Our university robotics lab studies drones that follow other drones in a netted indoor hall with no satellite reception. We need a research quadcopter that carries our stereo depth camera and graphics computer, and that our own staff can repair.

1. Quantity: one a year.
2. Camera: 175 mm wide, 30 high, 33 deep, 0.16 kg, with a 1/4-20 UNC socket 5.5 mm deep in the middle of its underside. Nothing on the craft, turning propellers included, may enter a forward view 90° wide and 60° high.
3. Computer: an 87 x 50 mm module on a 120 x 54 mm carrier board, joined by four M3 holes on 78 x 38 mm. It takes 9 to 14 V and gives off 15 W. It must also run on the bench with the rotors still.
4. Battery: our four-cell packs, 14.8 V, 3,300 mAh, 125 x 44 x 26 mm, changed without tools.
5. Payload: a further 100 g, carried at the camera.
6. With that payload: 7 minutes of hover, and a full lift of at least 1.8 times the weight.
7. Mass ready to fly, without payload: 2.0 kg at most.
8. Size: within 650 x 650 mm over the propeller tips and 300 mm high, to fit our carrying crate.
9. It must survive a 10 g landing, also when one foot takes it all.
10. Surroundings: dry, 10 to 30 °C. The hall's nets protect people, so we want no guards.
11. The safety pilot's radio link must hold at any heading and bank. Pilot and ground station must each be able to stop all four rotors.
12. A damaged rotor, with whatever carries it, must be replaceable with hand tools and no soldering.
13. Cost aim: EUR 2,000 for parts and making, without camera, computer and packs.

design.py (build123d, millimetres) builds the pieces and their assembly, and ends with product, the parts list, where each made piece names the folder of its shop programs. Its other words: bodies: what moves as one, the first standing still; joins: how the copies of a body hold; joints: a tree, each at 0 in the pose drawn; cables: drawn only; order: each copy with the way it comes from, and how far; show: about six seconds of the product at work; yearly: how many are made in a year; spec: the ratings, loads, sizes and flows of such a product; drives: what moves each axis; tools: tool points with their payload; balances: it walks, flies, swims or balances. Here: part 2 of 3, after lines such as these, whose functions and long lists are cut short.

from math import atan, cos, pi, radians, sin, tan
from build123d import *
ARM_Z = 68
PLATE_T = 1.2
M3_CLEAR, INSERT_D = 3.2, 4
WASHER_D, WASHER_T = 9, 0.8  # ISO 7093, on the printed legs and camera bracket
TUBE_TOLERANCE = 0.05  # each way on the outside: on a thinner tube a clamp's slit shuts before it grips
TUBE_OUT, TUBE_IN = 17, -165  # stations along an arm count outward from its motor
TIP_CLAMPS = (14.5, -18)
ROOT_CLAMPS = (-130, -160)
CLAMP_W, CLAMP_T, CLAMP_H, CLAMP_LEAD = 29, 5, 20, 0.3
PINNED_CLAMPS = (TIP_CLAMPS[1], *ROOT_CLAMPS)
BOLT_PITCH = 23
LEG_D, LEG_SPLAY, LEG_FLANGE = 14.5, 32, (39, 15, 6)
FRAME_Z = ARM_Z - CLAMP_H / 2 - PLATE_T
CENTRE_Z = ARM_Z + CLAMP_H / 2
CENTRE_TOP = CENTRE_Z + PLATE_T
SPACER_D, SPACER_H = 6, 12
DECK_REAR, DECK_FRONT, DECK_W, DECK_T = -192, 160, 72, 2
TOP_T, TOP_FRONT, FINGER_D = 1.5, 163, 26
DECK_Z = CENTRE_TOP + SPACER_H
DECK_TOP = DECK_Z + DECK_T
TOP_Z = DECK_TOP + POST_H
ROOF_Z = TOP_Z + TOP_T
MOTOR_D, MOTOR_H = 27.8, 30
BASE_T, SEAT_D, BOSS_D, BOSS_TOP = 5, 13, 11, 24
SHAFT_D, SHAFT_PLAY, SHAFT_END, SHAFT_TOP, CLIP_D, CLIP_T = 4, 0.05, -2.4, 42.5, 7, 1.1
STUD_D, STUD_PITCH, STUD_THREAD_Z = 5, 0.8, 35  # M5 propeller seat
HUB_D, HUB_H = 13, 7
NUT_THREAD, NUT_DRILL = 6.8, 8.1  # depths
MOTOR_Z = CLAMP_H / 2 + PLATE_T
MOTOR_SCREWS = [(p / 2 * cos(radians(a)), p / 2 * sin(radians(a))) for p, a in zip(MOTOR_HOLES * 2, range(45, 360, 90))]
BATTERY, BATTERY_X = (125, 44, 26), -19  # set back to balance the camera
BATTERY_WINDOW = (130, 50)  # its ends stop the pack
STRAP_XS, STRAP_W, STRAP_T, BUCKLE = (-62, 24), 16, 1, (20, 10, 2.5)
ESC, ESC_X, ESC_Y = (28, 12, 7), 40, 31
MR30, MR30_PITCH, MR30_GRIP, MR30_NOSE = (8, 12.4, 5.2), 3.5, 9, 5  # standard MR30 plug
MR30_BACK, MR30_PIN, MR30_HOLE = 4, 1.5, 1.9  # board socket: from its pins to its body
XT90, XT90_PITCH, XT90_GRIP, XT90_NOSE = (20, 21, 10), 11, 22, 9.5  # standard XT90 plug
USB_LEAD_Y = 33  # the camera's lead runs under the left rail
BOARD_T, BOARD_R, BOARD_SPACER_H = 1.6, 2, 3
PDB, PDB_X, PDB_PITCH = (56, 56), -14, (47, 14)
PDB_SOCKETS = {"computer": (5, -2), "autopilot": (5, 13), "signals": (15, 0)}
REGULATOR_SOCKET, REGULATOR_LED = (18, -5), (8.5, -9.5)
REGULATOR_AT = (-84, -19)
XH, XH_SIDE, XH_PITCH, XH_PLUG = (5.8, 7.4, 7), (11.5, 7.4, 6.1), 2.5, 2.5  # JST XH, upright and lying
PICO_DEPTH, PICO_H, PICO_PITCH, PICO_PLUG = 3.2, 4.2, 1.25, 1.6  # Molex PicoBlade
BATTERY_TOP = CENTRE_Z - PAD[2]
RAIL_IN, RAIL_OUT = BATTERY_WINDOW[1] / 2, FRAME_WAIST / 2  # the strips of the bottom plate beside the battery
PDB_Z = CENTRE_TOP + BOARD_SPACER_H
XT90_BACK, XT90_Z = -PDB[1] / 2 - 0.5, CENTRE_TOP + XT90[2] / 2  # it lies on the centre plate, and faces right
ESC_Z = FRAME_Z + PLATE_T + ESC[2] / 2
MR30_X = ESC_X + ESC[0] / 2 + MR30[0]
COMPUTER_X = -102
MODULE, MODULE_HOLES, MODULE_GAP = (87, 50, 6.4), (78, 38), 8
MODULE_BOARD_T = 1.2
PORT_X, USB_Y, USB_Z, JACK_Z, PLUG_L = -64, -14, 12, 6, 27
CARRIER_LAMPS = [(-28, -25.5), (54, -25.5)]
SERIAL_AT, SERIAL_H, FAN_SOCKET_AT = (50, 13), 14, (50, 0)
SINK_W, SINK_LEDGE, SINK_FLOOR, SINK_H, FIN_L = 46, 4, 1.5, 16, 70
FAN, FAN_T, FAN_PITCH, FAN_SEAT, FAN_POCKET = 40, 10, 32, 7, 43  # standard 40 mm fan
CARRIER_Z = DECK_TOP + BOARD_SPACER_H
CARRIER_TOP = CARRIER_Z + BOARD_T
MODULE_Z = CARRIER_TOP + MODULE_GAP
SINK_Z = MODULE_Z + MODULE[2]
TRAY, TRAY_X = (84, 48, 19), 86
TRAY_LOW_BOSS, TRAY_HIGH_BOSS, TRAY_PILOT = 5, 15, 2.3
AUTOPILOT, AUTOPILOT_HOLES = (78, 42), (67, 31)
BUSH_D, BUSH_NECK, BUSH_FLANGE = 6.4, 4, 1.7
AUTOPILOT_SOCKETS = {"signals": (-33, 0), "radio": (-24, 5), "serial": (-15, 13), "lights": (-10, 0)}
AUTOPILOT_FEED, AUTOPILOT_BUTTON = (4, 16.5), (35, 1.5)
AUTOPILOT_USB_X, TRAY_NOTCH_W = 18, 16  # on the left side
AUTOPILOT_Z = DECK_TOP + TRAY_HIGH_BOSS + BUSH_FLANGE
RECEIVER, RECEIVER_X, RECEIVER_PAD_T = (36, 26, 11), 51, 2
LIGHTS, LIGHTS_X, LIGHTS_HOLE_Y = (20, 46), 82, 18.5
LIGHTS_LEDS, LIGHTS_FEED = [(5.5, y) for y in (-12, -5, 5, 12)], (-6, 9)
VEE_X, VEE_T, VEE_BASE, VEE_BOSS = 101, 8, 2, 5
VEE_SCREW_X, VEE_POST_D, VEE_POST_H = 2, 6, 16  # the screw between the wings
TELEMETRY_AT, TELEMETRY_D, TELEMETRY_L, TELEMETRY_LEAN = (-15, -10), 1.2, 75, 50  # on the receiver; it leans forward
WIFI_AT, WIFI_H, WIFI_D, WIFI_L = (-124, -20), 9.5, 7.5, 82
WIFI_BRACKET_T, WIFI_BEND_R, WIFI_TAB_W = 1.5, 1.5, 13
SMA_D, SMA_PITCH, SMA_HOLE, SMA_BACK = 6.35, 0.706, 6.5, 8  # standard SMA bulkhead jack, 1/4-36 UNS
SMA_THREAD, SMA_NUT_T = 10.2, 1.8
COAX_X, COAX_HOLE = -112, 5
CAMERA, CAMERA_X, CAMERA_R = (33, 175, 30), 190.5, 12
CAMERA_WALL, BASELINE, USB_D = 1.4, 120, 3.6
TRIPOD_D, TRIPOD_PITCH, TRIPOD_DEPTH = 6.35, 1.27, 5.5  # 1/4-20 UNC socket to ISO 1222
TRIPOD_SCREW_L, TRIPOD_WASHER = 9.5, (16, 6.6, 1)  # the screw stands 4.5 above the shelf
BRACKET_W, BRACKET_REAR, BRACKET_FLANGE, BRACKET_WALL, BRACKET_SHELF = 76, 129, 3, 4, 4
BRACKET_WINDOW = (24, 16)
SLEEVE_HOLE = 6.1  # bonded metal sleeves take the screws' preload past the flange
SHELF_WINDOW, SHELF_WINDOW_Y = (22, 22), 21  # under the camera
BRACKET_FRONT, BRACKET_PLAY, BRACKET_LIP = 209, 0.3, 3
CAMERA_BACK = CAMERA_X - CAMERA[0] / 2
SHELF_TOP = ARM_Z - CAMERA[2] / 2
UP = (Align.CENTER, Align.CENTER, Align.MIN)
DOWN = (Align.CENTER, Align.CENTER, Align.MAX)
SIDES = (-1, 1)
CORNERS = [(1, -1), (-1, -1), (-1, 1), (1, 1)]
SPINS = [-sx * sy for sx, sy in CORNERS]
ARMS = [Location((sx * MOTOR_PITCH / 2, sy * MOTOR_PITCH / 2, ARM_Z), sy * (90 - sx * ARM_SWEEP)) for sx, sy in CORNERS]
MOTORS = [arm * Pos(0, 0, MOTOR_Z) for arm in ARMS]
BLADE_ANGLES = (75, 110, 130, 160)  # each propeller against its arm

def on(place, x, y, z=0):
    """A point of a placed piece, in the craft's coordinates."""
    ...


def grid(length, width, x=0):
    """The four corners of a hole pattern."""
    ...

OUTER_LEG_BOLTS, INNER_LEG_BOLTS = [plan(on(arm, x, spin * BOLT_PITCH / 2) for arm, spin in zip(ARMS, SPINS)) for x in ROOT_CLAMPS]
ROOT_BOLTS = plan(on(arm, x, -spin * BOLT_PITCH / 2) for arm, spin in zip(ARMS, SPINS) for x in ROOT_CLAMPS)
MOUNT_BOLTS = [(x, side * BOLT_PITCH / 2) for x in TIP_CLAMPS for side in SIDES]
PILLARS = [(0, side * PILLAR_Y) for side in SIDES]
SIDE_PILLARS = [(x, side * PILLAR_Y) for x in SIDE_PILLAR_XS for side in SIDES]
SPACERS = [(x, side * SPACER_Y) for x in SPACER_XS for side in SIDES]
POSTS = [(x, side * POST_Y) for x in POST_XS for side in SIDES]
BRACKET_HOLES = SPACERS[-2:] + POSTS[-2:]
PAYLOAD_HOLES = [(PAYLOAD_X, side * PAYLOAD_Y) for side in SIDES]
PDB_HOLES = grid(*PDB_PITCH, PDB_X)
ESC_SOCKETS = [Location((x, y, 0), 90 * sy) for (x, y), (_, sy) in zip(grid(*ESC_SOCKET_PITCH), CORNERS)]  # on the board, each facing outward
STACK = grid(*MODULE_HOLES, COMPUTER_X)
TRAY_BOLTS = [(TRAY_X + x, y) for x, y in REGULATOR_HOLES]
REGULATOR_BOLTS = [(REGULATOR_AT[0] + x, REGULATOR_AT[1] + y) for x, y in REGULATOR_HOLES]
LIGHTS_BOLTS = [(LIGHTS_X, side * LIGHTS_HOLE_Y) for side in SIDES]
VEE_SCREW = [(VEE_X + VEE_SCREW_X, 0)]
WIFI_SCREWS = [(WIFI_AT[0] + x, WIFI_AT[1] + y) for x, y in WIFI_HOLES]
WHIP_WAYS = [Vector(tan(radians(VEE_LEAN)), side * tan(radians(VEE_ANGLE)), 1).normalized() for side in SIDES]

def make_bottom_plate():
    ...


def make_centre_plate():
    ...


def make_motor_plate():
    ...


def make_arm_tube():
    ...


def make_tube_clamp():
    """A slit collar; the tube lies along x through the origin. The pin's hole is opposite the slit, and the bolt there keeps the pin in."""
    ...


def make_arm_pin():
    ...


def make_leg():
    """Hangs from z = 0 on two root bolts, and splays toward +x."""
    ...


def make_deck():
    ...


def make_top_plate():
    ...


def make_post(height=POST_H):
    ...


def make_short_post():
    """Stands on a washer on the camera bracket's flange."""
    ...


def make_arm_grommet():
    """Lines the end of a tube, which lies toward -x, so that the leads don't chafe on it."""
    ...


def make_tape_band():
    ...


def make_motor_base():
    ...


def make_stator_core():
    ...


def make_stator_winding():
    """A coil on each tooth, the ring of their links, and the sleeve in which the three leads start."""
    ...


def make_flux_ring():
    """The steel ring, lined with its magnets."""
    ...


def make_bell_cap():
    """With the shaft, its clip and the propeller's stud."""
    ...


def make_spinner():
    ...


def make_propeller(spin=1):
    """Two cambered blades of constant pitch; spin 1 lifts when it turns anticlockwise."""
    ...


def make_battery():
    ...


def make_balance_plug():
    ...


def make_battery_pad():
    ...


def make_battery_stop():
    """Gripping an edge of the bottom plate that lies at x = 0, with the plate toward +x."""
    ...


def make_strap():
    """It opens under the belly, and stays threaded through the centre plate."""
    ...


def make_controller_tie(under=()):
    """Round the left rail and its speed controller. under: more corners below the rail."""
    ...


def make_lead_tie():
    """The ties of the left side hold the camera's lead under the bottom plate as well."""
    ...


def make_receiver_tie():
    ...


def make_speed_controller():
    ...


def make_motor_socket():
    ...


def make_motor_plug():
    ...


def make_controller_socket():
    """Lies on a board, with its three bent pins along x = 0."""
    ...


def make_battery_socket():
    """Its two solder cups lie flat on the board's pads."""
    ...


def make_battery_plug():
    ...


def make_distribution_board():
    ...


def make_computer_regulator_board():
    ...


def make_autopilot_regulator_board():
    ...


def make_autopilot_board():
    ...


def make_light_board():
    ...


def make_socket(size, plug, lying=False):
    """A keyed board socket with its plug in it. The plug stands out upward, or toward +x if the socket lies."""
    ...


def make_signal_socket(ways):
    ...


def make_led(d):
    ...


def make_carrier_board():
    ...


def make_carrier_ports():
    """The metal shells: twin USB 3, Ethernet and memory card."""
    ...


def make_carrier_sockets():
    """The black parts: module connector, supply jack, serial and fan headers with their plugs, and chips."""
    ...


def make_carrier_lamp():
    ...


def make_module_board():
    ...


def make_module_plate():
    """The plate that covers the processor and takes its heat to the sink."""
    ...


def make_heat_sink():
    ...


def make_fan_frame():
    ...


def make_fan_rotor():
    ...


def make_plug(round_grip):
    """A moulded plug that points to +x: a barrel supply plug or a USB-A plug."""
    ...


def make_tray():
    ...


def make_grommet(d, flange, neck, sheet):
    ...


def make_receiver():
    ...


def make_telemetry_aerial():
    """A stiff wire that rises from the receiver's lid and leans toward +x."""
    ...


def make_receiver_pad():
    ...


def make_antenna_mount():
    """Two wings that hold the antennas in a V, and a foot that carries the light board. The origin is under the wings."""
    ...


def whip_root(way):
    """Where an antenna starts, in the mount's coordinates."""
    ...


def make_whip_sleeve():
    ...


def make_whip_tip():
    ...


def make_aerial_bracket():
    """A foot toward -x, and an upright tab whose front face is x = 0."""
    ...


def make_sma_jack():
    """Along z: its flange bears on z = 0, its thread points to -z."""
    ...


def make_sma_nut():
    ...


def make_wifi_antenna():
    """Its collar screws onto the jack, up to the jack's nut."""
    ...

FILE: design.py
# ---------------------------------------------------------------- camera

def make_camera_bracket():
    """A Z section in the craft's coordinates: a flange on the deck, a wall past its edge, and a shelf with a locating lip."""
    wall_in = DECK_FRONT + BRACKET_PLAY
    wall_out, top, bottom = wall_in + BRACKET_WALL, DECK_TOP + BRACKET_FLANGE, SHELF_TOP - BRACKET_SHELF
    lip = CAMERA_BACK - BRACKET_PLAY
    with BuildPart() as bracket:
        with BuildSketch(Plane.XZ) as section:
            Polygon((BRACKET_REAR, DECK_TOP), (wall_in, DECK_TOP), (wall_in, bottom), (BRACKET_FRONT, bottom), (BRACKET_FRONT, SHELF_TOP),
                    (lip, SHELF_TOP), (lip, SHELF_TOP + BRACKET_LIP), (wall_out + 4, SHELF_TOP + BRACKET_LIP), (wall_out, SHELF_TOP + 9),
                    (wall_out, top), (BRACKET_REAR, top), align=None)
            fillet([section.vertices().sort_by_distance((x, z, 0))[0] for x, z in ((wall_in, bottom), (wall_out, top))], 3)
            fillet(section.vertices().group_by(Axis.X)[-1], 1)
        extrude(amount=BRACKET_W / 2, both=True)
        with BuildSketch(Plane.YZ.offset(wall_in)), Locations((0, ARM_Z)):  # window for the camera's lead, pointed to print without supports
            Rectangle(*BRACKET_WINDOW)
            chamfer(vertices(), BRACKET_WINDOW[1] / 2 - 1.5)
        extrude(amount=2 * BRACKET_WALL, mode=Mode.SUBTRACT)
        with BuildSketch(Plane.XY.offset(bottom)), Locations((CAMERA_X, 0)), GridLocations(0, 2 * SHELF_WINDOW_Y, 1, 2):
            Rectangle(*SHELF_WINDOW)
            chamfer(vertices(), 7)
        extrude(amount=BRACKET_SHELF, mode=Mode.SUBTRACT)
        with Locations(*BRACKET_HOLES):
            Cylinder(SLEEVE_HOLE / 2, 2 * top, mode=Mode.SUBTRACT)
        with Locations(*PAYLOAD_HOLES):
            Cylinder(INSERT_D / 2, 2 * top, mode=Mode.SUBTRACT)
        with Locations((CAMERA_X, 0)):
            Cylinder(TRIPOD_D / 2 + 0.2, 2 * top, mode=Mode.SUBTRACT)
    return bracket.part


def make_camera_shell():
    depth, length, height = CAMERA
    with BuildPart() as shell:
        with BuildSketch(Plane.YZ):
            RectangleRounded(length, height, CAMERA_R)
        extrude(amount=depth / 2, both=True)
        fillet(shell.edges().group_by(Axis.X)[0], 3)
        chamfer(shell.edges().group_by(Axis.X)[-1], 0.4)
        with BuildSketch(Plane.YZ.offset(3 - depth / 2)):
            RectangleRounded(length - 2 * CAMERA_WALL, height - 2 * CAMERA_WALL, CAMERA_R - CAMERA_WALL)
        extrude(amount=depth, mode=Mode.SUBTRACT)
        with Locations((0, 0, -height / 2)):  # tripod thread
            Cylinder(6, 9, align=UP)
            Cylinder(TRIPOD_D / 2, TRIPOD_DEPTH, align=UP, mode=Mode.SUBTRACT)
        with Locations((-depth / 2, 0, 0)):  # the lead's moulded collar
            Cylinder(3.5, 4, rotation=(0, 90, 0))
    return shell.part


def make_camera_face():
    depth, length, height = CAMERA
    with BuildPart() as face:
        with BuildSketch(Plane.YZ.offset(depth / 2)):
            RectangleRounded(length - 2 * CAMERA_WALL, height - 2 * CAMERA_WALL, CAMERA_R - CAMERA_WALL)
            with GridLocations(BASELINE, 0, 2, 1):
                Circle(8, mode=Mode.SUBTRACT)
        extrude(amount=-2)
    return face.part


def make_camera_lens():
    """A lens barrel with its sensor holder."""
    depth = CAMERA[0]
    with BuildPart() as lens:
        with BuildSketch():
            with BuildLine():
                Polyline((depth / 2 - 1.6, 4.5), (depth / 2 - 0.4, 6.5), (depth / 2 - 0.4, 8), (depth / 2 - 5, 8), (depth / 2 - 5, 6), (-3, 6),
                         (-3, 9), (-9, 9), (-9, 0), (depth / 2 - 0.6, 0))
                RadiusArc((depth / 2 - 0.6, 0), (depth / 2 - 1.6, 4.5), -11)
            make_face()
        revolve(axis=Axis.X)
    return lens.part


def make_camera_board():
    """The stiff carrier of both sensors and of the USB interface."""
    with BuildPart() as board:
        with BuildSketch(Plane.YZ.offset(3 - CAMERA[0] / 2)):
            RectangleRounded(BASELINE + 30, 22, 4)
        extrude(amount=CAMERA[0] / 2 - 12)
    return board.part


# ---------------------------------------------------------------- standard parts

def make_button_screw(d, length):
    """ISO 7380."""
    head_r, head_h = {2.5: (2.35, 1.4), 3: (2.85, 1.65), TRIPOD_D: (5.55, 3.35)}[d]
    with BuildPart() as screw:
        with BuildSketch(Plane.XZ):
            with BuildLine():
                Polyline((0.4 * head_r, head_h), (0, head_h), (0, -length), (0.38 * d, -length), (d / 2, 0.12 * d - length), (d / 2, 0),
                         (head_r, 0), (head_r, 0.15 * head_h))
                RadiusArc((head_r, 0.15 * head_h), (0.4 * head_r, head_h), -1.2 * head_r)
            make_face()
        revolve(axis=Axis.Z)
        with BuildSketch(Plane.XY.offset(head_h)):
            RegularPolygon(0.32 * d, 6, major_radius=False)
        extrude(amount=-0.65 * head_h, mode=Mode.SUBTRACT)
    return screw.part


def make_tapping_screw():
    """2.9 x 13, pan head."""
    with BuildPart() as screw:
        with BuildSketch(Plane.XZ):
            Polygon((0, -13), (0.3, -13), (1.45, -10.7), (1.45, 0), (2.75, 0), (2.75, 1.4), (1.8, 2.4), (0, 2.4), align=None)
        revolve(axis=Axis.Z)
        with Locations((0, 0, 2.4)), PolarLocations(0, 2, 0, 180):
            Box(2.8, 0.6, 2.4, mode=Mode.SUBTRACT)
    return screw.part


def make_lock_nut():
    """ISO 10511, M3."""
    with BuildPart() as nut:
        with BuildSketch():
            RegularPolygon(2.75, 6, major_radius=False)
        extrude(amount=2.4)
        Cylinder(2.6, 4, align=UP)
        chamfer(nut.edges().group_by(Axis.Z)[-1], 0.4)
        Hole(1.5)
    return nut.part


def make_sleeve(d, bore, length):
    with BuildPart() as sleeve:
        Cylinder(d / 2, length, align=UP)
        Hole(bore / 2)
    return sleeve.part


def make_insert():
    with BuildPart() as insert:
        Cylinder(INSERT_D / 2, 5, align=DOWN)
        Hole(1.5)
    return insert.part


# ---------------------------------------------------------------- where the copies stand

FLIP = Rot(180, 0, 0)
TUBES = [arm * Rot(90 + 90 * spin, 0, 0) for arm, spin in zip(ARMS, SPINS)]  # turned so that the pins lie on the side of the leg
ROTORS = [motor * Rot(0, 0, angle) for motor, angle in zip(MOTORS, BLADE_ANGLES)]
LEGS = [arm * Pos(sum(ROOT_CLAMPS) / 2, spin * BOLT_PITCH / 2, FRAME_Z - ARM_Z) for arm, spin in zip(ARMS, SPINS)]
COMPUTER = Pos(COMPUTER_X, 0, CARRIER_TOP)
FAN_PLACE = Pos(COMPUTER_X, 0, SINK_Z + FAN_SEAT)
PDB_TOP = Pos(PDB_X, 0, PDB_Z + BOARD_T)
BATTERY_PLUG = Location((PDB_X, XT90_BACK - XT90[0], XT90_Z), -90)
ESC_PLUGS = [PDB_TOP * place * Pos(MR30_BACK + MR30[0], 0, MR30[2] / 2) for place in ESC_SOCKETS]
REGULATOR_12 = Pos(*REGULATOR_AT, ROOF_Z + BOARD_SPACER_H)
REGULATOR_5 = Pos(TRAY_X, 0, DECK_TOP + TRAY_LOW_BOSS) * Rot(0, 0, 180)
AUTOPILOT_TOP = Pos(TRAY_X, 0, AUTOPILOT_Z + BOARD_T)
VEE = Pos(VEE_X, 0, ROOF_Z)
LIGHTS_PLACE = Pos(LIGHTS_X, 0, ROOF_Z + VEE_BOSS)
WHIPS = [VEE * Plane(whip_root(way), z_dir=way).location for way in WHIP_WAYS]
WIFI = Pos(*WIFI_AT, ROOF_Z + WIFI_H) * Rot(0, 90, 0)
CAMERA_PLACE = Pos(CAMERA_X, 0, ARM_Z)
MOTOR_PLUGS = [Location((sx * MR30_X, sy * ESC_Y, ESC_Z), 90 - 90 * sx) for sx, sy in CORNERS]
BALANCE_PLUG = Pos(BATTERY_X + 28, -12, BATTERY_TOP - BATTERY[2])


def standing(piece, points, z):
    return [Pos(x, y, z) * piece for x, y in points]


def hanging(piece, points, z):
    """Copies turned over: screws that are driven from below, nuts under a plate."""
    return [Pos(x, y, z) * FLIP * piece for x, y in points]


if __name__ == "__main__":
    screw = {length: make_button_screw(3, length) for length in (6, 8, 12, 14, 25, 30, 35)}
    nut, insert, arm_grommet = make_lock_nut(), make_insert(), make_arm_grommet()
    clamp, motor_plate, tube, leg = make_tube_clamp(), make_motor_plate(), make_arm_tube(), make_leg()
    base, core, winding = make_motor_base(), make_stator_core(), make_stator_winding()
    cap, ring, spinner, pin = make_bell_cap(), make_flux_ring(), make_spinner(), make_arm_pin()
    pillar, washer = make_sleeve(SPACER_D, 3, CLAMP_H), make_sleeve(WASHER_D, M3_CLEAR, WASHER_T)
    stop, controller_socket = make_battery_stop(), make_controller_socket()
    anticlockwise, clockwise = make_propeller(1), make_propeller(-1)
    band, pad, strap, controller = make_tape_band(), make_battery_pad(), make_strap(), make_speed_controller()
    tie, lead_tie, motor_socket, motor_plug = make_controller_tie(), make_lead_tie(), make_motor_socket(), make_motor_plug()
    board_spacer = make_sleeve(SPACER_D, M3_CLEAR, BOARD_SPACER_H)
    upright_socket, lying_socket = make_socket(XH, XH_PLUG), make_socket(XH_SIDE, XH_PLUG, lying=True)
    eight_way, four_way, three_way, two_way = [make_signal_socket(ways) for ways in (8, 4, 3, 2)]
    green_led, lamp, lens = make_led(5), make_carrier_lamp(), make_camera_lens()
    bush = make_grommet(BUSH_D, BUSH_FLANGE, BUSH_NECK, BOARD_T)
    whip_sleeve, whip_tip = make_whip_sleeve(), make_whip_tip()
    regulator_tops = [place * Pos(0, 0, BOARD_T) for place in (REGULATOR_12, REGULATOR_5)]
    bushes = grid(*AUTOPILOT_HOLES, TRAY_X)

    assembly = Compound(children=[
        Pos(0, 0, FRAME_Z) * make_bottom_plate(),  # Bottom plate
        Pos(0, 0, CENTRE_Z) * make_centre_plate(),  # Centre plate
        *standing(pillar, PILLARS, FRAME_Z + PLATE_T),  # Pillar
        *standing(pillar, SIDE_PILLARS, FRAME_Z + PLATE_T),  # Side pillar
        *hanging(screw[6], PILLARS + SIDE_PILLARS, FRAME_Z),  # Pillar screw
        *standing(screw[6], PILLARS + SIDE_PILLARS, CENTRE_TOP),  # Pillar screw
        *[place * tube for place in TUBES],  # Arm tube
        *[place * Pos(x, 0, 0) * clamp for place in TUBES for x in TIP_CLAMPS + ROOT_CLAMPS],  # Tube clamp
        *[place * Pos(x, (M3_CLEAR - BOLT_PITCH) / 2, 0) * Rot(-90, 0, 0) * pin for place in TUBES for x in PINNED_CLAMPS],  # Arm pin
        *[arm * Pos(0, 0, z) * motor_plate for arm in ARMS for z in (CLAMP_H / 2, -MOTOR_Z)],  # Motor plate
        *[arm * Pos(x, y, -MOTOR_Z) * FLIP * screw[30] for arm in ARMS for x, y in MOUNT_BOLTS],  # Mount bolt
        *[motor * Pos(x, y, 0) * nut for motor in MOTORS for x, y in MOUNT_BOLTS],  # Mount nut
        *hanging(screw[30], ROOT_BOLTS, FRAME_Z),  # Root bolt
        *standing(nut, ROOT_BOLTS, CENTRE_TOP),  # Root nut
        *[place * leg for place in LEGS],  # Leg
        *standing(insert, OUTER_LEG_BOLTS, FRAME_Z),  # Leg insert
        *standing(screw[30], OUTER_LEG_BOLTS, CENTRE_TOP),  # Outer leg bolt
        *hanging(washer, INNER_LEG_BOLTS, FRAME_Z - LEG_FLANGE[2]),  # Leg washer
        *hanging(screw[35], INNER_LEG_BOLTS, FRAME_Z - LEG_FLANGE[2] - WASHER_T),  # Inner leg bolt
        *standing(nut, INNER_LEG_BOLTS, CENTRE_TOP),  # Leg nut
        *[arm * Location((x, 0, 0), turn) * arm_grommet for arm in ARMS for x, turn in ((TUBE_OUT, 0), (TUBE_IN, 180))],  # Arm grommet
        *[arm * band for arm in ARMS[1::2]],  # Tape band

        *[motor * base for motor in MOTORS],  # Motor base
        *[motor * core for motor in MOTORS],  # Stator core
        *[motor * winding for motor in MOTORS],  # Stator winding
        *[motor * Pos(x, y, -PLATE_T) * FLIP * screw[6] for motor in MOTORS for x, y in MOTOR_SCREWS],  # Motor screw
        *[rotor * cap for rotor in ROTORS],  # Bell cap
        *[rotor * ring for rotor in ROTORS],  # Flux ring
        *[rotor * Pos(0, 0, MOTOR_H) * anticlockwise for rotor in ROTORS[0::2]],  # Anticlockwise propeller
        *[rotor * Pos(0, 0, MOTOR_H) * clockwise for rotor in ROTORS[1::2]],  # Clockwise propeller
        *[rotor * Pos(0, 0, MOTOR_H + HUB_H) * spinner for rotor in ROTORS[0::2]],  # Silver spinner nut
        *[rotor * Pos(0, 0, MOTOR_H + HUB_H) * spinner for rotor in ROTORS[1::2]],  # Black spinner nut

        Pos(BATTERY_X, 0, BATTERY_TOP) * make_battery(),  # Battery
        BALANCE_PLUG * make_balance_plug(),  # Balance plug
        *[Pos(x, 0, BATTERY_TOP) * pad for x in STRAP_XS],  # Battery pad
        *[Pos(x, 0, BATTERY_TOP - BATTERY[2]) * strap for x in STRAP_XS],  # Battery strap
        *[Pos(BATTERY_X, 0, FRAME_Z) * Rot(0, 0, turn) * Pos(BATTERY_WINDOW[0] / 2, 0) * stop for turn in (0, 180)],  # Battery stop
        *[Pos(sx * ESC_X, sy * ESC_Y, FRAME_Z + PLATE_T) * Rot(0, 0, 90 - 90 * sx) * controller for sx, sy in CORNERS],  # Speed controller
        *[place * motor_socket for place in MOTOR_PLUGS],  # Motor socket
        *[place * motor_plug for place in MOTOR_PLUGS],  # Motor plug
        *[Pos(sx * ESC_X, 0, FRAME_Z) * Rot(0, 0, 180) * tie for sx, _ in CORNERS[:2]],  # Controller tie
        *[Pos(sx * ESC_X, 0, FRAME_Z) * lead_tie for sx, _ in CORNERS[2:]],  # Lead tie
        Pos(PDB_X, 0, PDB_Z) * make_distribution_board(),  # Distribution board
        *standing(board_spacer, PDB_HOLES, CENTRE_TOP),  # Board spacer
        *hanging(screw[12], PDB_HOLES, CENTRE_Z),  # Board screw
        *standing(nut, PDB_HOLES, PDB_Z + BOARD_T),  # Board nut
        BATTERY_PLUG * make_battery_socket(),  # Battery socket
        BATTERY_PLUG * make_battery_plug(),  # Battery plug
        *[PDB_TOP * place * controller_socket for place in ESC_SOCKETS],  # Controller socket
        *[place * motor_plug for place in ESC_PLUGS],  # Controller plug
        *[PDB_TOP * Location(PDB_SOCKETS[name], turn) * upright_socket for name, turn in (("computer", 0), ("autopilot", 180))],  # Branch socket
        PDB_TOP * Pos(*PDB_SOCKETS["signals"]) * eight_way,  # Eight-way socket

        Pos(0, 0, DECK_Z) * make_deck(),  # Deck
        *standing(make_sleeve(SPACER_D, 3, SPACER_H), SPACERS, CENTRE_TOP),  # Deck spacer
        *hanging(screw[6], SPACERS, CENTRE_Z),  # Frame screw
        *standing(screw[6], SPACERS[:-2], DECK_TOP),  # Deck screw
        *standing(make_sleeve(SPACER_D, M3_CLEAR, BRACKET_FLANGE), BRACKET_HOLES, DECK_TOP),  # Bracket sleeve
        *standing(washer, BRACKET_HOLES, DECK_TOP + BRACKET_FLANGE),  # Bracket washer
        *standing(screw[12], SPACERS[-2:], DECK_TOP + BRACKET_FLANGE + WASHER_T),  # Bracket screw
        *standing(make_post(), POSTS[:-2], DECK_TOP),  # Post
        *standing(make_short_post(), POSTS[-2:], DECK_TOP + BRACKET_FLANGE + WASHER_T),  # Short post
        *hanging(screw[8], POSTS[:-2], DECK_Z),  # Post screw
        *hanging(screw[12], POSTS[-2:], DECK_Z),  # Bracket screw
        Pos(0, 0, TOP_Z) * make_top_plate(),  # Top plate
        *standing(screw[8], POSTS, ROOF_Z),  # Top screw

        *standing(board_spacer, STACK, DECK_TOP),  # Board spacer
        Pos(COMPUTER_X, 0, CARRIER_Z) * make_carrier_board(),  # Carrier board
        COMPUTER * make_carrier_ports(),  # Carrier ports
        COMPUTER * make_carrier_sockets(),  # Carrier sockets
        *[COMPUTER * Pos(x, y) * lamp for x, y in CARRIER_LAMPS],  # Carrier lamp
        *standing(make_sleeve(SPACER_D, M3_CLEAR, MODULE_GAP), STACK, CARRIER_TOP),  # Module spacer
        Pos(COMPUTER_X, 0, MODULE_Z) * make_module_board(),  # Module board
        Pos(COMPUTER_X, 0, MODULE_Z) * make_module_plate(),  # Module plate
        Pos(COMPUTER_X, 0, SINK_Z) * make_heat_sink(),  # Heat sink
        *standing(screw[30], STACK, SINK_Z + SINK_LEDGE),  # Stack bolt
        *hanging(nut, STACK, DECK_Z),  # Stack nut
        FAN_PLACE * make_fan_frame(),  # Fan frame
        FAN_PLACE * make_fan_rotor(),  # Fan rotor
        *standing(make_button_screw(2.5, 16), grid(FAN_PITCH, FAN_PITCH, COMPUTER_X), SINK_Z + FAN_SEAT + FAN_T),  # Fan screw
        COMPUTER * Pos(PORT_X, USB_Y, USB_Z) * make_plug(False),  # USB plug
        COMPUTER * Pos(PORT_X, 0, JACK_Z) * make_plug(True),  # Supply plug

        REGULATOR_12 * make_computer_regulator_board(),  # Computer regulator board
        REGULATOR_5 * make_autopilot_regulator_board(),  # Autopilot regulator board
        *[top * Rot(0, 0, turn) * Pos(*REGULATOR_SOCKET) * lying_socket for top in regulator_tops for turn in (0, 180)],  # Regulator socket
        regulator_tops[0] * Pos(*REGULATOR_LED) * make_led(3),  # Red LED
        *standing(board_spacer, REGULATOR_BOLTS, ROOF_Z),  # Board spacer
        *hanging(screw[12], REGULATOR_BOLTS, TOP_Z),  # Board screw
        *standing(nut, REGULATOR_BOLTS, ROOF_Z + BOARD_SPACER_H + BOARD_T),  # Board nut
        Pos(TRAY_X, 0, DECK_TOP) * make_tray(),  # Autopilot tray
        *standing(screw[14], TRAY_BOLTS, DECK_TOP + TRAY_LOW_BOSS + BOARD_T),  # Tray screw
        *hanging(nut, TRAY_BOLTS, DECK_Z),  # Tray nut
        Pos(TRAY_X, 0, AUTOPILOT_Z) * make_autopilot_board(),  # Autopilot board
        *standing(bush, bushes, AUTOPILOT_Z),  # Damping bush
        *standing(make_tapping_screw(), bushes, AUTOPILOT_Z + BOARD_T + BUSH_FLANGE),  # Bush screw
        AUTOPILOT_TOP * Pos(*AUTOPILOT_SOCKETS["signals"]) * eight_way,  # Eight-way socket
        AUTOPILOT_TOP * Pos(*AUTOPILOT_SOCKETS["serial"]) * four_way,  # Four-way socket
        AUTOPILOT_TOP * Pos(*AUTOPILOT_SOCKETS["radio"]) * three_way,  # Three-way socket
        AUTOPILOT_TOP * Pos(*AUTOPILOT_SOCKETS["lights"]) * two_way,  # Two-way socket
        AUTOPILOT_TOP * Location(AUTOPILOT_FEED, 90) * upright_socket,  # Branch socket

        Pos(RECEIVER_X, 0, ROOF_Z) * make_receiver_pad(),  # Receiver pad
        Pos(RECEIVER_X, 0, ROOF_Z + RECEIVER_PAD_T) * make_receiver(),  # Receiver
        Pos(RECEIVER_X, 0, ROOF_Z + RECEIVER_PAD_T + RECEIVER[2]) * Pos(*TELEMETRY_AT) * make_telemetry_aerial(),  # Telemetry aerial
        Pos(RECEIVER_X, 0, TOP_Z) * make_receiver_tie(),  # Receiver tie
        VEE * make_antenna_mount(),  # Antenna mount
        *standing(screw[25], VEE_SCREW, ROOF_Z + VEE_POST_H),  # Antenna screw
        *hanging(nut, VEE_SCREW, TOP_Z),  # Antenna nut
        *[place * whip_sleeve for place in WHIPS],  # Antenna sleeve
        *[place * whip_tip for place in WHIPS],  # Antenna tip
        LIGHTS_PLACE * make_light_board(),  # Light board
        *[LIGHTS_PLACE * Pos(x, y, BOARD_T) * green_led for x, y in LIGHTS_LEDS],  # Green LED
        LIGHTS_PLACE * Pos(*LIGHTS_FEED, BOARD_T) * two_way,  # Two-way socket
        *standing(screw[14], LIGHTS_BOLTS, ROOF_Z + VEE_BOSS + BOARD_T),  # Light screw
        *hanging(nut, LIGHTS_BOLTS, TOP_Z),  # Light nut
        Pos(*WIFI_AT, ROOF_Z) * make_aerial_bracket(),  # Aerial bracket
        *hanging(screw[8], WIFI_SCREWS, TOP_Z),  # Aerial screw
        *standing(nut, WIFI_SCREWS, ROOF_Z + WIFI_BRACKET_T),  # Aerial nut
        WIFI * make_sma_jack(),  # Aerial jack
        WIFI * Pos(0, 0, -WIFI_BRACKET_T) * make_sma_nut(),  # Jack nut
        WIFI * Pos(0, 0, -WIFI_BRACKET_T - SMA_NUT_T) * make_wifi_antenna(),  # Wi-Fi aerial
        Pos(COAX_X, WIFI_AT[1], TOP_Z) * make_grommet(COAX_HOLE + 2, 0.8, COAX_HOLE, TOP_T),  # Aerial grommet

        Pos() * make_camera_bracket(),  # Camera bracket
        *hanging(insert, PAYLOAD_HOLES, SHELF_TOP - BRACKET_SHELF),  # Payload insert
        CAMERA_PLACE * make_camera_shell(),  # Camera shell
        CAMERA_PLACE * make_camera_face(),  # Camera face
        *[CAMERA_PLACE * Pos(0, side * BASELINE / 2, 0) * lens for side in SIDES],  # Camera lens
        CAMERA_PLACE * make_camera_board(),  # Camera board
        *hanging(make_sleeve(*TRIPOD_WASHER), [(CAMERA_X, 0)], SHELF_TOP - BRACKET_SHELF),  # Tripod washer
        *hanging(make_button_screw(TRIPOD_D, TRIPOD_SCREW_L), [(CAMERA_X, 0)], SHELF_TOP - BRACKET_SHELF - TRIPOD_WASHER[2]),  # Tripod screw
    ])


# ---------------------------------------------------------------- wiring

def lead(d, finish, *corners):
    """A cable of straight runs between the corners, bent at each to a little over three diameters."""
    corners = [Vector(c) for c in corners]
    ways = [(b - a).normalized() for a, b in zip(corners, corners[1:])]
    stops = [(corners[0], ways[0])]
    for corner, before, after in zip(corners[1:], ways, ways[1:]):
        radius, half = 3.1 * d, radians(before.get_angle(after)) / 2
        stops.append((corner - before * radius * tan(half), before))
        if half > 0.3:
            stops.append((corner + (after - before).normalized() * radius * (1 / cos(half) - 1), (before + after).normalized()))
        stops.append((corner + after * radius * tan(half), after))
    stops.append((corners[-1], ways[-1]))
    return {"d": d, "finish": finish, "through": [["frame", [round(v, 2) for v in at], [round(v, 3) for v in way]] for at, way in stops]}


RED, BLACK, WHITE, GREY = "#a3202a rubber", "black rubber", "white rubber", "#55505f rubber"
POLARITY = ((1, RED), (-1, BLACK))


def controller_leads(k):
    """Minus, plus and throttle of a speed controller: from its plug round the centre plate's edge, with slack to pull the plug."""
    (sx, sy), plug, leads = CORNERS[k], ESC_PLUGS[k], []
    for pin, d, finish in ((-1, 2.3, BLACK), (0, 2.3, RED), (1, 1.2, WHITE)):
        a = on(plug, MR30_GRIP, pin * MR30_PITCH)
        apart, out = sx * (a.X - plug.position.X), sy * (RAIL_OUT + 6)
        turn_x, end_y = sx * (13 + 0.8 * apart), sy * (ESC_Y + apart)
        down = [(turn_x, out, ESC_Z)] if sx > 0 else [(x, out, ESC_Z + MR30_PITCH - apart) for x in (a.X, turn_x)]
        leads.append(lead(d, finish, a, (a.X, out, a.Z), *down, (turn_x, end_y, ESC_Z), (sx * (ESC_X - ESC[0] / 2), end_y, ESC_Z)))
    return leads


def motor_leads(sx, sy):
    """The three phases of a motor, from their plug through the arm. Laid out for the front left."""
    leads = []
    for phase in (-1, 0, 1):
        apart, pin_y = 2 * phase, ESC_Y + MR30_PITCH * phase
        turn_in = on(ARMS[3], TUBE_IN - 10 + 0.67 * apart, apart)
        turn_x = BATTERY[0] / 2 - BATTERY_X + 3.5 + apart  # at the rear they pass behind the pack
        corners = [(MR30_X + MR30_GRIP, pin_y, ESC_Z), (turn_x, pin_y, ESC_Z), (turn_x, turn_in.Y + 2, ARM_Z), turn_in,
                   on(ARMS[3], TUBE_IN + 20, apart), on(ARMS[3], TUBE_IN + 60, apart, 2), on(ARMS[3], TUBE_OUT + 4.6, apart, 2),
                   on(MOTORS[3], TUBE_OUT + 4.6, apart, 3.8), on(MOTORS[3], SEAT_D / 2 + 4.3, apart, 3.8)]
        leads.append(lead(1.9, BLACK, *[(sx * x, sy * y, z) for x, y, z in corners]))
    return leads


def battery_leads():
    front, low = BATTERY_X + BATTERY[0] / 2, BATTERY_TOP - BATTERY[2] + 3.5
    mains = []
    for pole in SIDES:  # both in black sleeving
        b, y = on(BATTERY_PLUG, XT90_GRIP, pole * XT90_PITCH / 2), -6 - 2.5 * pole
        mains.append(lead(4.6, BLACK, (front, y, low), (front + 20 - 2.5 * pole, y, low), (front + 15 - 2.5 * pole, -46 + 2 * pole, 38 + 2 * pole),
                          (b.X, b.Y - 15, 52 + 4 * pole), (b.X, b.Y - 15, b.Z), b))
    parked = on(BALANCE_PLUG, -4, 0, -2)
    balance = lead(1.6, GREY, (front, -16, low), (front + 8, -17, low), (front + 12, -20, 18), (12, -20, 16), (-5, parked.Y, 30), (-5, parked.Y, parked.Z), parked)
    return mains + [balance]


def regulator_end(place, end, pole):
    """Where a wire leaves the plug at the inlet (1) or outlet (-1) of a regulator."""
    x, y = REGULATOR_SOCKET
    return on(place, end * (x + XH_SIDE[0] / 2 + XH_PLUG), end * y + pole * XH_PITCH / 2, BOARD_T + XH_SIDE[2] / 2)


def supply_leads():
    leads = []
    for pole, finish in POLARITY:
        across = pole * XH_PITCH / 2
        a, b = on(PDB_TOP * Pos(*PDB_SOCKETS["computer"]), 0, across, XH[2] + XH_PLUG), regulator_end(REGULATOR_12, 1, pole)
        leads.append(lead(1.8, finish, a, (a.X, a.Y, 104), (24, a.Y - 8, 116), (24, a.Y - 8, 148), (-1, a.Y - 8, 166 + pole), (-38, b.Y, b.Z), b))
        a, b = on(PDB_TOP * Pos(*PDB_SOCKETS["autopilot"]), 0, -across, XH[2] + XH_PLUG), regulator_end(REGULATOR_5, 1, pole)
        leads.append(lead(1.4, finish, a, (a.X, a.Y, b.Z), (32, b.Y, b.Z), b))
        a, b = regulator_end(REGULATOR_5, -1, -pole), on(AUTOPILOT_TOP * Location(AUTOPILOT_FEED, 90), 0, across, XH[2] + XH_PLUG)
        notch, out, over = TRAY_X + AUTOPILOT_USB_X - pole, TRAY[1] / 2 + 7 - pole, b.Z + 5  # it is plugged in below before the autopilot covers the tray
        leads.append(lead(1.2, finish, a, (a.X + 6 - pole, a.Y, a.Z), (a.X + 6 - pole, 5 - pole / 2, a.Z), (notch, 14 - pole / 2, a.Z), (notch, out, a.Z),
                          (b.X, out, a.Z + 10), (b.X, out, over), (b.X, b.Y, over), b))
    a, b = regulator_end(REGULATOR_12, -1, 0), on(COMPUTER, PORT_X - PLUG_L, 0, JACK_Z)
    return leads + [lead(3, BLACK, a, (a.X - 6, a.Y, a.Z), (-134, -2, 148), (-163, 2, 158), (-212, 2, 124), (-212, 0, b.Z), b)]


def signal_leads():
    plugs = {name: on(AUTOPILOT_TOP, x, y, PICO_H + PICO_PLUG) for name, (x, y) in AUTOPILOT_SOCKETS.items()}
    a, b = on(PDB_TOP, *PDB_SOCKETS["signals"], PICO_H + PICO_PLUG), plugs["signals"]
    leads = [lead(3, BLACK, a, (a.X, 0, b.Z + 10), (b.X, 0, b.Z + 10), b)]
    radio_z, b = ROOF_Z + RECEIVER_PAD_T + RECEIVER[2] / 2 + 1, plugs["radio"]
    for k, finish in zip((-1, 0, 1), (RED, WHITE, BLACK)):
        y = b.Y + PICO_PITCH * k
        leads.append(lead(1.2, finish, (RECEIVER_X - RECEIVER[0] / 2, y, radio_z), (20, y, radio_z), (20, y, TOP_Z - 3.5), (b.X, y, TOP_Z - 3.5), (b.X, y, b.Z)))
    for k, finish in zip((-1, 0, 1), (GREY, WHITE, BLACK)):  # on ways 2 to 4 of the autopilot's plug
        a, b = on(COMPUTER, SERIAL_AT[0], SERIAL_AT[1] + 2.5 * k, SERIAL_H), plugs["serial"] + Vector(0, PICO_PITCH * (k + 0.5), 0)
        leads.append(lead(1.2, finish, a, (a.X, a.Y, 120), (-32, a.Y, 128), (-56, a.Y, 143), (-106, a.Y, 152), (-103, a.Y, 161), (-56, a.Y, 147), (9, b.Y, 142),
                          (9, b.Y, b.Z + 7), (b.X, b.Y, b.Z + 7), b))
    for pole, finish in POLARITY:
        across = pole * PICO_PITCH / 2  # round the top plate's left edge, so that the plate can be fitted first
        a, b = plugs["lights"] + Vector(0, across, 0), on(LIGHTS_PLACE * Pos(*LIGHTS_FEED), 0, across, BOARD_T + PICO_H + PICO_PLUG)
        out, under, over = DECK_W / 2 + 4 + across, TOP_Z - 4 - across, b.Z + 4.5 - across
        leads.append(lead(1, finish, a, (a.X, a.Y, under), (a.X + pole, out, under), (b.X + pole, out, over), (b.X, b.Y, over), b))
    b = on(COMPUTER, *FAN_SOCKET_AT, 6)
    slot_z = SINK_Z + FAN_SEAT + 1
    leads.append(lead(1.6, BLACK, (COMPUTER_X + FAN / 2, 0, slot_z), (b.X, 0, slot_z), b))
    for side, whip, way in zip(SIDES, WHIPS, WHIP_WAYS):
        foot = whip.position
        bend = foot - way * 4.5
        leads.append(lead(1.1, BLACK, (RECEIVER_X + RECEIVER[0] / 2, side * 1.2, radio_z), (VEE_X - 9, side * 1.2, radio_z), bend, foot))
    a, edge = on(WIFI, 0, 0, SMA_BACK), -MODULE[1] / 2
    board_z = MODULE_Z + MODULE_BOARD_T / 2
    leads.append(lead(1.1, BLACK, a, (COAX_X, a.Y, a.Z), (COAX_X, a.Y, TOP_Z - 2.9), (COAX_X, edge - 5, TOP_Z - 2.9), (COAX_X, edge - 5, board_z), (COAX_X, edge, board_z)))
    a, under = on(COMPUTER, PORT_X - PLUG_L, USB_Y, USB_Z), (USB_LEAD_Y, FRAME_Z - USB_D / 2 - 0.2)
    leads.append(lead(USB_D, BLACK, a, (-211, a.Y, a.Z), (-222, a.Y, 84), (-206, a.Y, 56), (-160, -10, 42), (-102, 4, 44), (-78, *under), (70, *under),
                      (95, 2, 45), (137, 0, 45), (153, 0, ARM_Z), (CAMERA_BACK - 2, 0, ARM_Z)))
    return leads


# ---------------------------------------------------------------- product

def some(name, *numbers):
    return [f"{name}-{n}" for n in numbers]


def run(name, count, group=0):
    """The names of count copies in a row: the first such row, or a later one."""
    return some(name, *range(group * count + 1, (group + 1) * count + 1))


def handed(k, anticlockwise, clockwise):
    return f"{clockwise if k % 2 else anticlockwise}-{k // 2 + 1}"


def propeller_of(k):
    return handed(k, "Anticlockwise propeller", "Clockwise propeller")


def spinner_of(k):
    return handed(k, "Silver spinner nut", "Black spinner nut")


def put(copies, way, travel):
    return {"put": copies.split(", ") if isinstance(copies, str) else copies, "from": list(way), "travel": travel}


def first(copies):
    return {"put": copies.split(", ")}

def tied(copies, how="tied"):
    return {"put": copies, "in_place": how}


ABOVE, BELOW, AHEAD, BEHIND, RIGHT = (0, 0, 1), (0, 0, -1), (1, 0, 0), (-1, 0, 0), (0, -1, 0)
FOUR = range(4)


def arm_joins(k):
    n, clamps = k + 1, run("Tube clamp", 4, k)
    return [*[[clamp, f"Arm tube-{n}", "clamp"] for clamp in clamps],
            *[[pin, clamp, "press"] for pin, clamp in zip(run("Arm pin", 3, k), clamps[1:])],
            *[[grommet, f"Arm tube-{n}", "press"] for grommet in run("Arm grommet", 2, k)],
            [f"Leg insert-{n}", f"Leg-{n}", "press"],  # knurled, and melted in with a hot tip
            [f"Motor socket-{n}", f"Speed controller-{n}", "solder"], [f"Controller socket-{n}", "Distribution board-1", "solder"],
            # Plugs are held by their sprung contacts
            [f"Motor plug-{n}", f"Motor socket-{n}", "press"], [f"Controller plug-{n}", f"Controller socket-{n}", "press"]]


def outward(k):
    return on(ARMS[k], 1, 0) - ARMS[k].position


def arm_steps(k):
    """Each arm is built aside with its clamps pinned and its motor on; so are its controller and its leg."""
    n, clamps = k + 1, run("Tube clamp", 4, k)
    (upper_plate, lower_plate), (outer_grommet, inner_grommet) = run("Motor plate", 2, k), run("Arm grommet", 2, k)
    pin_side, end = on(TUBES[k], 0, -1) - ARMS[k].position, (CORNERS[k][0], 0, 0)
    return [{"group": f"motor {n}", "steps": [first(", ".join(f"{part}-{n}" for part in MOTOR_PARTS)), put([upper_plate], BELOW, 10),
                                              put(run("Motor screw", 4, k), BELOW, 12)]},
            {"group": f"arm {n}", "steps": [
                first(f"Arm tube-{n}"), put(clamps[:2], outward(k), 45), put(clamps[2:], -outward(k), 45), put(run("Arm pin", 3, k), pin_side, 10),
                put(f"@motor {n}", ABOVE, 15), put([lower_plate], BELOW, 10), put(run("Mount bolt", 4, k), BELOW, 35), put(run("Mount nut", 4, k), ABOVE, 40),
                put([outer_grommet], outward(k), 10), put([inner_grommet], -outward(k), 10)]},
            {"group": f"controller {n}", "steps": [first(f"Speed controller-{n}"), put(f"Motor socket-{n}", end, 10)]},
            {"group": f"leg {n}", "steps": [first(f"Leg-{n}"), put(f"Leg insert-{n}", ABOVE, 10)]}]


def arm_fitting(k):
    """An arm slides in between the two plates, and is bolted before it is let go."""
    n, (sx, sy) = k + 1, CORNERS[k]
    return [put(f"@arm {n}", outward(k), 55), put(run("Root bolt", 2, k), BELOW, 35), put(run("Root nut", 2, k), ABOVE, 12),
            put(f"@leg {n}", BELOW, 12), put(f"Outer leg bolt-{n}", ABOVE, 35),
            put(f"Leg washer-{n}", BELOW, 5), put(f"Inner leg bolt-{n}", BELOW, 40), put(f"Leg nut-{n}", ABOVE, 12),
            {"put": [f"Motor plug-{n}"], "path": [[sx * (MR30_NOSE + 1), 0, 0], [0, -sy * 20, 0], [0, 0, -25]]},
            put(f"Controller plug-{n}", (0, sy, 0), 15)]


def made(folder, material, finish):
    return {"folder": folder, "material": material, "finish": finish}


def unit(name, material, finish, grams, **more):
    return {"bought": name, "material": material, "finish": finish, "grams": grams, **more}


def thread(male, d, pitch, start, end):
    return [{"male": male, "d": d, "pitch": pitch, "from": list(start), "to": list(end)}]


def black_screw(size):
    return {"bought": f"ISO7380 {size}", "finish": "blackened steel"}


def spacer(length, grams, tapped, finish="plain aluminium"):
    name = f"aluminium round spacer M3 x {length}, {'threaded' if tapped else 'plain'}, outside 6"
    return unit(name, "aluminium", finish, grams, **({"threads": thread(False, 3, 0.5, (0, 0, 0), (0, 0, length))} if tapped else {}))


FRAME_ALLOY, LAMINATE, CARBON, ANODISED = "aluminium 7075-T6", "phenolic laminate", "#232327 plastic", "black anodised"
MOTOR_UNIT = "brushless outrunner motor 2213, 920 KV, 15 A, balanced, with M5 propeller stud, in right- and left-hand pairs"
MOTOR_PARTS = ("Motor base", "Stator core", "Stator winding", "Bell cap", "Flux ring")
RECEIVER_UNIT = "radio control receiver 2.4 GHz with telemetry, serial output, 5 V 0.1 A"
BATTERY_UNIT = "lithium polymer battery pack 4S 14.8 V 3300 mAh 30C, with balance lead"
CARRIER_UNIT = "carrier board for an 87 x 50 computer module, 9 to 14 V, with USB 3, Ethernet and serial port"
MODULE_UNIT = "graphics computer module 87 x 50 with Wi-Fi, 15 W"
CAMERA_UNIT = "stereo depth camera 175 x 30 x 33, baseline 120, USB 3, 5 V 2 W"
FAN_UNIT = "axial fan 40 x 40 x 10, 5 V, 11 m3/h"
WHIP_UNIT = "receiver antenna 2.4 GHz in a guide sleeve, 160 long"
BASE_THREADS = [hole for x, y in MOTOR_SCREWS for hole in thread(False, 3, 0.5, (x, y, 0), (x, y, BASE_T))]
STUD_THREAD = thread(True, STUD_D, STUD_PITCH, (0, 0, STUD_THREAD_Z), (0, 0, SHAFT_TOP))
SPINNER_THREAD = thread(False, STUD_D, STUD_PITCH, (0, 0, 0), (0, 0, NUT_THREAD))
ROTOR_JOINTS = [f"rotor {k + 1}" for k in FOUR]


def flight(seconds, *turns):
    return {"move": {**{name: 360 * spin * n for name, spin, n in zip(ROTOR_JOINTS, SPINS, turns)}, "fan": 360 * max(turns)},
            "seconds": seconds, "steady": True}


product = {
    "name": "Research quadcopter with stereo depth camera",
    "yearly": 1,
    "balances": True,
    "pieces": {
        "Bottom plate": made("bottom_plate", FRAME_ALLOY, ANODISED),
        "Centre plate": made("centre_plate", FRAME_ALLOY, ANODISED),
        "Deck": made("deck", LAMINATE, CARBON),
        "Top plate": made("top_plate", LAMINATE, "#3a3a42 plastic"),
        "Motor plate": made("motor_plate", FRAME_ALLOY, ANODISED),
        "Tube clamp": made("tube_clamp", "aluminium 6061-T6", ANODISED),
        "Leg": made("leg", "PA12", "#26221f plastic"),
        "Post": made("post", "aluminium 6061-T6", "plain aluminium"),
        "Short post": made("short_post", "aluminium 6061-T6", "plain aluminium"),
        "Heat sink": made("heat_sink", "aluminium 6061-T6", "plain aluminium"),
        "Camera bracket": made("camera_bracket", "PETG", "#d9542b plastic"),
        "Autopilot tray": made("autopilot_tray", "PETG", "#1c1d20 plastic"),
        "Antenna mount": made("antenna_mount", "PETG", "#10d88c plastic"),
        "Aerial bracket": made("aerial_bracket", "aluminium 5052-H32", ANODISED),
        "Battery pad": made("battery_pad", "rubber EPDM", "black rubber"),
        "Receiver pad": made("receiver_pad", "foam", "black foam"),
        "Distribution board": made("distribution_board", "FR4", "#8a1f3a plastic"),
        "Computer regulator board": made("computer_regulator_board", "FR4", "#2c5a34 plastic"),
        "Autopilot regulator board": made("autopilot_regulator_board", "FR4", "#2c5a34 plastic"),
        "Autopilot board": made("autopilot_board", "FR4", "#2a3070 plastic"),
        "Light board": made("light_board", "FR4", "#128a55 plastic"),

        "Arm tube": unit(f"roll-wrapped carbon-epoxy tube 16 x 14, outside within {TUBE_TOLERANCE}, supplied cut to 182 and drilled", "carbon fibre", CARBON, 13.3),
        "Arm pin": unit("slotted spring pin ISO 8752 2 x 4, heavy duty", "spring steel", "blackened steel", 0.06, flexible=True),
        "Motor base": unit(MOTOR_UNIT, "aluminium", ANODISED, 9, threads=BASE_THREADS),
        "Stator core": unit(MOTOR_UNIT, "electrical steel", "dark grey steel", 13),
        "Stator winding": unit(MOTOR_UNIT, "copper", "copper", 8),
        "Bell cap": unit(MOTOR_UNIT, "aluminium", ANODISED, 9, threads=STUD_THREAD),
        "Flux ring": unit(MOTOR_UNIT, "steel", "blackened steel", 15),
        "Silver spinner nut": unit("propeller spinner nut M5, right hand", "aluminium", "plain aluminium", 0.9, threads=SPINNER_THREAD),
        "Black spinner nut": unit("propeller spinner nut M5, left hand", "aluminium", ANODISED, 0.9, threads=SPINNER_THREAD),
        "Anticlockwise propeller": unit("propeller 9 x 4.5, bore 5", "PA6-GF30", "#8f9094 plastic", 11),
        "Clockwise propeller": unit("propeller 9 x 4.5 reverse, bore 5", "PA6-GF30", "#8f9094 plastic", 11),
        "Speed controller": unit("brushless speed controller 20 A, 2 to 4 cells, sleeved", "FR4", "black plastic", 9),
        "Motor socket": unit("MR30 socket, 3 poles, 15 A", "PA6", "black plastic", 1),
        "Motor plug": unit("MR30 plug, 3 poles, 15 A", "PA6", "black plastic", 1),
        "Controller socket": unit("MR30PW board socket, side entry, 3 poles, 15 A", "PA6", "black plastic", 1.2),
        "Controller plug": unit("MR30 plug, 3 poles, 15 A", "PA6", "black plastic", 1),
        "Arm grommet": unit("split grommet for a 14 mm bore", "rubber", "black rubber", 0.25),
        "Aerial grommet": unit("grommet for a 5 mm hole in 1.5 mm sheet", "rubber", "black rubber", 0.1),
        "Battery": unit(BATTERY_UNIT, "lithium polymer", "#24242a plastic", 315),
        "Balance plug": unit(BATTERY_UNIT, "PA6", "white plastic", 1),
        "Battery socket": unit("XT90 socket with solder cups, 90 A", "PA6", "black plastic", 6.5),
        "Battery plug": unit("XT90 plug with ribbed sheath, 90 A", "PA6", "black plastic", 8.5),
        "Battery stop": unit("rubber edge trim for 1.2 mm sheet, 30 long", "rubber", "black rubber", 0.6),
        "Battery strap": unit("hook-and-loop battery strap 16 x 200", "webbing", "black fabric", 3, flexible=True),
        "Controller tie": unit("cable tie 2.5 x 100, nylon, 80 N", "pa66", "black plastic", 0.3, flexible=True),
        "Lead tie": unit("cable tie 2.5 x 100, nylon, 80 N", "pa66", "black plastic", 0.3, flexible=True),
        "Receiver tie": unit("cable tie 2.5 x 160, nylon, 80 N", "pa66", "black plastic", 0.45, flexible=True),
        "Tape band": unit("cloth tape 15 wide", "fabric", "#dcdcdc fabric", 0.2),
        "Carrier board": unit(CARRIER_UNIT, "FR4", "#8c1c24 paint", 26),
        "Carrier ports": unit(CARRIER_UNIT, "steel", "nickel", 11),
        "Carrier sockets": unit(CARRIER_UNIT, "PBT", "#4a4630 plastic", 12),
        "Carrier lamp": unit(CARRIER_UNIT, "epoxy", "#ffe45a plastic", 0.02),
        "Module board": unit(MODULE_UNIT, "FR4", "#56622e paint", 28),
        "Module plate": unit(MODULE_UNIT, "aluminium", "#b5b09a paint", 50),
        "Fan frame": unit(FAN_UNIT, "pbt, glass-filled", "black plastic", 9.9),
        "Fan rotor": unit(FAN_UNIT, "pbt, glass-filled", "dark grey plastic", 6.8),
        "USB plug": unit("USB 3 plug, type A, moulded on the camera's lead", "pvc", "black plastic", 6),
        "Supply plug": unit("barrel plug 5.5 x 2.5, moulded on a two-core lead, 3 A", "pvc", "black plastic", 4),
        "Branch socket": unit("JST XH connector, 2 ways, upright, with its plug, 3 A", "PA6", "white plastic", 0.4),
        "Regulator socket": unit("JST XH connector, 2 ways, side entry, with its plug, 3 A", "PA6", "#3c4a3c plastic", 0.5),
        "Eight-way socket": unit("PicoBlade connector, 8 ways, with its plug, 1 A", "PA6", "#d8d4c4 plastic", 0.4),
        "Four-way socket": unit("PicoBlade connector, 4 ways, with its plug, 1 A", "PA6", "#d8d4c4 plastic", 0.25),
        "Three-way socket": unit("PicoBlade connector, 3 ways, with its plug, 1 A", "PA6", "#d8d4c4 plastic", 0.2),
        "Two-way socket": unit("PicoBlade connector, 2 ways, with its plug, 1 A", "PA6", "#d8d4c4 plastic", 0.2),
        "Red LED": {"bought": "LED 3", "finish": "#ff2a48 plastic"},
        "Green LED": {"bought": "LED 5", "finish": "#10ffb0 plastic"},
        "Damping bush": unit("silicone damping grommet M3, for a 4 mm hole", "silicone", "#3038a0 rubber", 0.1),
        "Receiver": unit(RECEIVER_UNIT, "ABS", "black plastic", 11),
        "Telemetry aerial": unit(RECEIVER_UNIT, "PTFE", "#9a9890 plastic", 0.3),
        "Antenna sleeve": unit(WHIP_UNIT, "PVC", "#a3303c plastic", 0.8),
        "Antenna tip": unit(WHIP_UNIT, "PTFE", "#e4e0da plastic", 0.2),
        "Aerial jack": unit("SMA bulkhead jack with pigtail", "brass", "gold", 2.5, threads=thread(True, SMA_D, SMA_PITCH, (0, 0, 0), (0, 0, -SMA_THREAD))),
        "Jack nut": unit("thin nut 1/4-36 UNS for an SMA jack", "brass", "gold", 0.35, threads=thread(False, SMA_D, SMA_PITCH, (0, 0, 0), (0, 0, -SMA_NUT_T))),
        "Wi-Fi aerial": unit("Wi-Fi dipole antenna 2.4 GHz, SMA", "TPE", "#26221f plastic", 7, threads=thread(False, SMA_D, SMA_PITCH, (0, 0, 0), (0, 0, -7.5))),
        "Camera shell": unit(CAMERA_UNIT, "aluminium", "plain aluminium", 88,
                             threads=thread(False, TRIPOD_D, TRIPOD_PITCH, (0, 0, -CAMERA[2] / 2), (0, 0, TRIPOD_DEPTH - CAMERA[2] / 2))),
        "Camera face": unit(CAMERA_UNIT, "PC", "#23292b plastic", 11),
        "Camera lens": unit(CAMERA_UNIT, "glass", "#39434a plastic", 10),
        "Camera board": unit(CAMERA_UNIT, "FR4", "green paint", 40),
        "Tripod screw": unit("button head screw 1/4-20 UNC x 3/8", "steel", "blackened steel", 3.5,
                             threads=thread(True, TRIPOD_D, TRIPOD_PITCH, (0, 0, 0), (0, 0, -TRIPOD_SCREW_L))),
        "Tripod washer": unit("plain washer 1/4 inch, 16 x 1", "mild steel", "blackened steel", 1.3),
        **{f"{name} washer": unit("large or penny washer ISO7093 M3, 9 x 0.8, zinc steel", "mild steel", "zinc steel", 0.35) for name in ("Leg", "Bracket")},
        "Pillar": spacer(CLAMP_H, 1.2, True),
        "Side pillar": spacer(CLAMP_H, 1.2, True, ANODISED),
        "Deck spacer": spacer(SPACER_H, 0.73, True),
        "Bracket sleeve": spacer(BRACKET_FLANGE, 0.16, False),
        "Board spacer": spacer(BOARD_SPACER_H, 0.16, False),
        "Module spacer": spacer(MODULE_GAP, 0.44, False),
        # Screws that have no lock nut are set with medium threadlocker, which no join names
        "Leg insert": {"bought": "INSERT M3x5"},
        "Payload insert": {"bought": "INSERT M3x5"},
        "Bush screw": {"bought": "TAPPING 2.9x13"},
        "Fan screw": black_screw("M2.5x16"),
        "Top screw": {"bought": "ISO7380 M3x8"},
        **{name: black_screw("M3x6") for name in ("Motor screw", "Pillar screw", "Frame screw", "Deck screw")},
        **{name: black_screw("M3x8") for name in ("Post screw", "Aerial screw")},
        **{name: black_screw("M3x12") for name in ("Bracket screw", "Board screw")},
        **{name: black_screw("M3x14") for name in ("Tray screw", "Light screw")},
        "Antenna screw": black_screw("M3x25"),
        "Inner leg bolt": black_screw("M3x35"),
        **{name: black_screw("M3x30") for name in ("Mount bolt", "Root bolt", "Outer leg bolt", "Stack bolt")},
        **{f"{name} nut": {"bought": "ISO10511 M3", "finish": "blackened steel"} for name in ("Mount", "Stack", "Board", "Tray", "Light", "Antenna", "Aerial")},
        **{f"{name} nut": {"bought": "ISO10511 M3", "finish": "zinc steel"} for name in ("Root", "Leg")},
    },
    "bodies": {
        "frame": ["Bottom plate-1"],
        **{name: [f"Bell cap-{k + 1}", f"Flux ring-{k + 1}", propeller_of(k), spinner_of(k)] for k, name in enumerate(ROTOR_JOINTS)},
        "fan": ["Fan rotor-1"],
    },
    "joins": [
        *[join for k in FOUR for join in arm_joins(k)],
        ["Tape band-1", "Arm tube-2", "glue"], ["Tape band-2", "Arm tube-4", "glue"],
        *[[pad, "Centre plate-1", "glue"] for pad in run("Battery pad", 2)],
        *[[stop, "Bottom plate-1", "glue"] for stop in run("Battery stop", 2)],
        *[[sleeve, "Camera bracket-1", "glue"] for sleeve in run("Bracket sleeve", 4)],
        *[[threaded, "Camera bracket-1", "press"] for threaded in run("Payload insert", 2)],  # melted in like those of the legs
        # Straps close by hook and loop, cable ties by their ratchet; neither is knotted
        *[[strap, held, "tie"] for strap in run("Battery strap", 2) for held in ("Battery-1", "Centre plate-1")],
        *[[tie, held, "tie"] for k, tie in enumerate(run("Controller tie", 2) + run("Lead tie", 2)) for held in (f"Speed controller-{k + 1}", "Bottom plate-1")],
        ["Receiver pad-1", "Top plate-1", "glue"], ["Receiver-1", "Receiver pad-1", "glue"],
        ["Receiver tie-1", "Receiver-1", "tie"], ["Receiver tie-1", "Top plate-1", "tie"],
        *[[sleeve, "Antenna mount-1", "glue"] for sleeve in run("Antenna sleeve", 2)],
        *[[part, "Distribution board-1", "solder"] for part in ("Battery socket-1", "Branch socket-1", "Branch socket-2", "Eight-way socket-1")],
        *[[part, "Computer regulator board-1", "solder"] for part in ("Regulator socket-1", "Regulator socket-2", "Red LED-1")],
        *[[part, "Autopilot regulator board-1", "solder"] for part in ("Regulator socket-3", "Regulator socket-4")],
        *[[part, "Autopilot board-1", "solder"] for part in ("Eight-way socket-2", "Four-way socket-1", "Three-way socket-1", "Two-way socket-1", "Branch socket-3")],
        *[[part, "Light board-1", "solder"] for part in (*run("Green LED", 4), "Two-way socket-2")],
        *[[part, "Carrier board-1", "solder"] for part in ("Carrier ports-1", "Carrier lamp-1", "Carrier lamp-2")],
        # Plugs are held by their sprung contacts, and pull out by hand
        ["Battery plug-1", "Battery socket-1", "press"], ["USB plug-1", "Carrier ports-1", "press"], ["Supply plug-1", "Carrier sockets-1", "press"],
    ],
    "joints": [
        *[{"name": name, "type": "hinge", "on": "frame", "moves": name, "at": list(motor.position), "axis": [0, 0, 1]} for name, motor in zip(ROTOR_JOINTS, MOTORS)],
        # The fan has a motor of its own and runs whenever the computer does; it is no axis of the controller.
        {"name": "fan", "type": "hinge", "on": "frame", "moves": "fan", "at": list(FAN_PLACE.position), "axis": [0, 0, 1]},
    ],
    # 920 rpm/V gives 0.0104 N m an ampere: 0.10 N m at 10 A, 0.155 at 15 A. A propeller takes 0.07 N m in hover at 6,700 rpm,
    # and 0.153 at 10,000 rpm, where it lifts 10.3 N.
    "drives": [
        *[{"joint": name, "by": [f"Stator core-{k + 1}", f"Flux ring-{k + 1}"], "rated": 0.1, "peak": 0.155, "speed": 60000, "brake": False}
          for k, name in enumerate(ROTOR_JOINTS)],
    ],
    "tools": [{"on": "Camera bracket-1", "at": [CAMERA_X, 0, SHELF_TOP], "payload_kg": 0.1}],
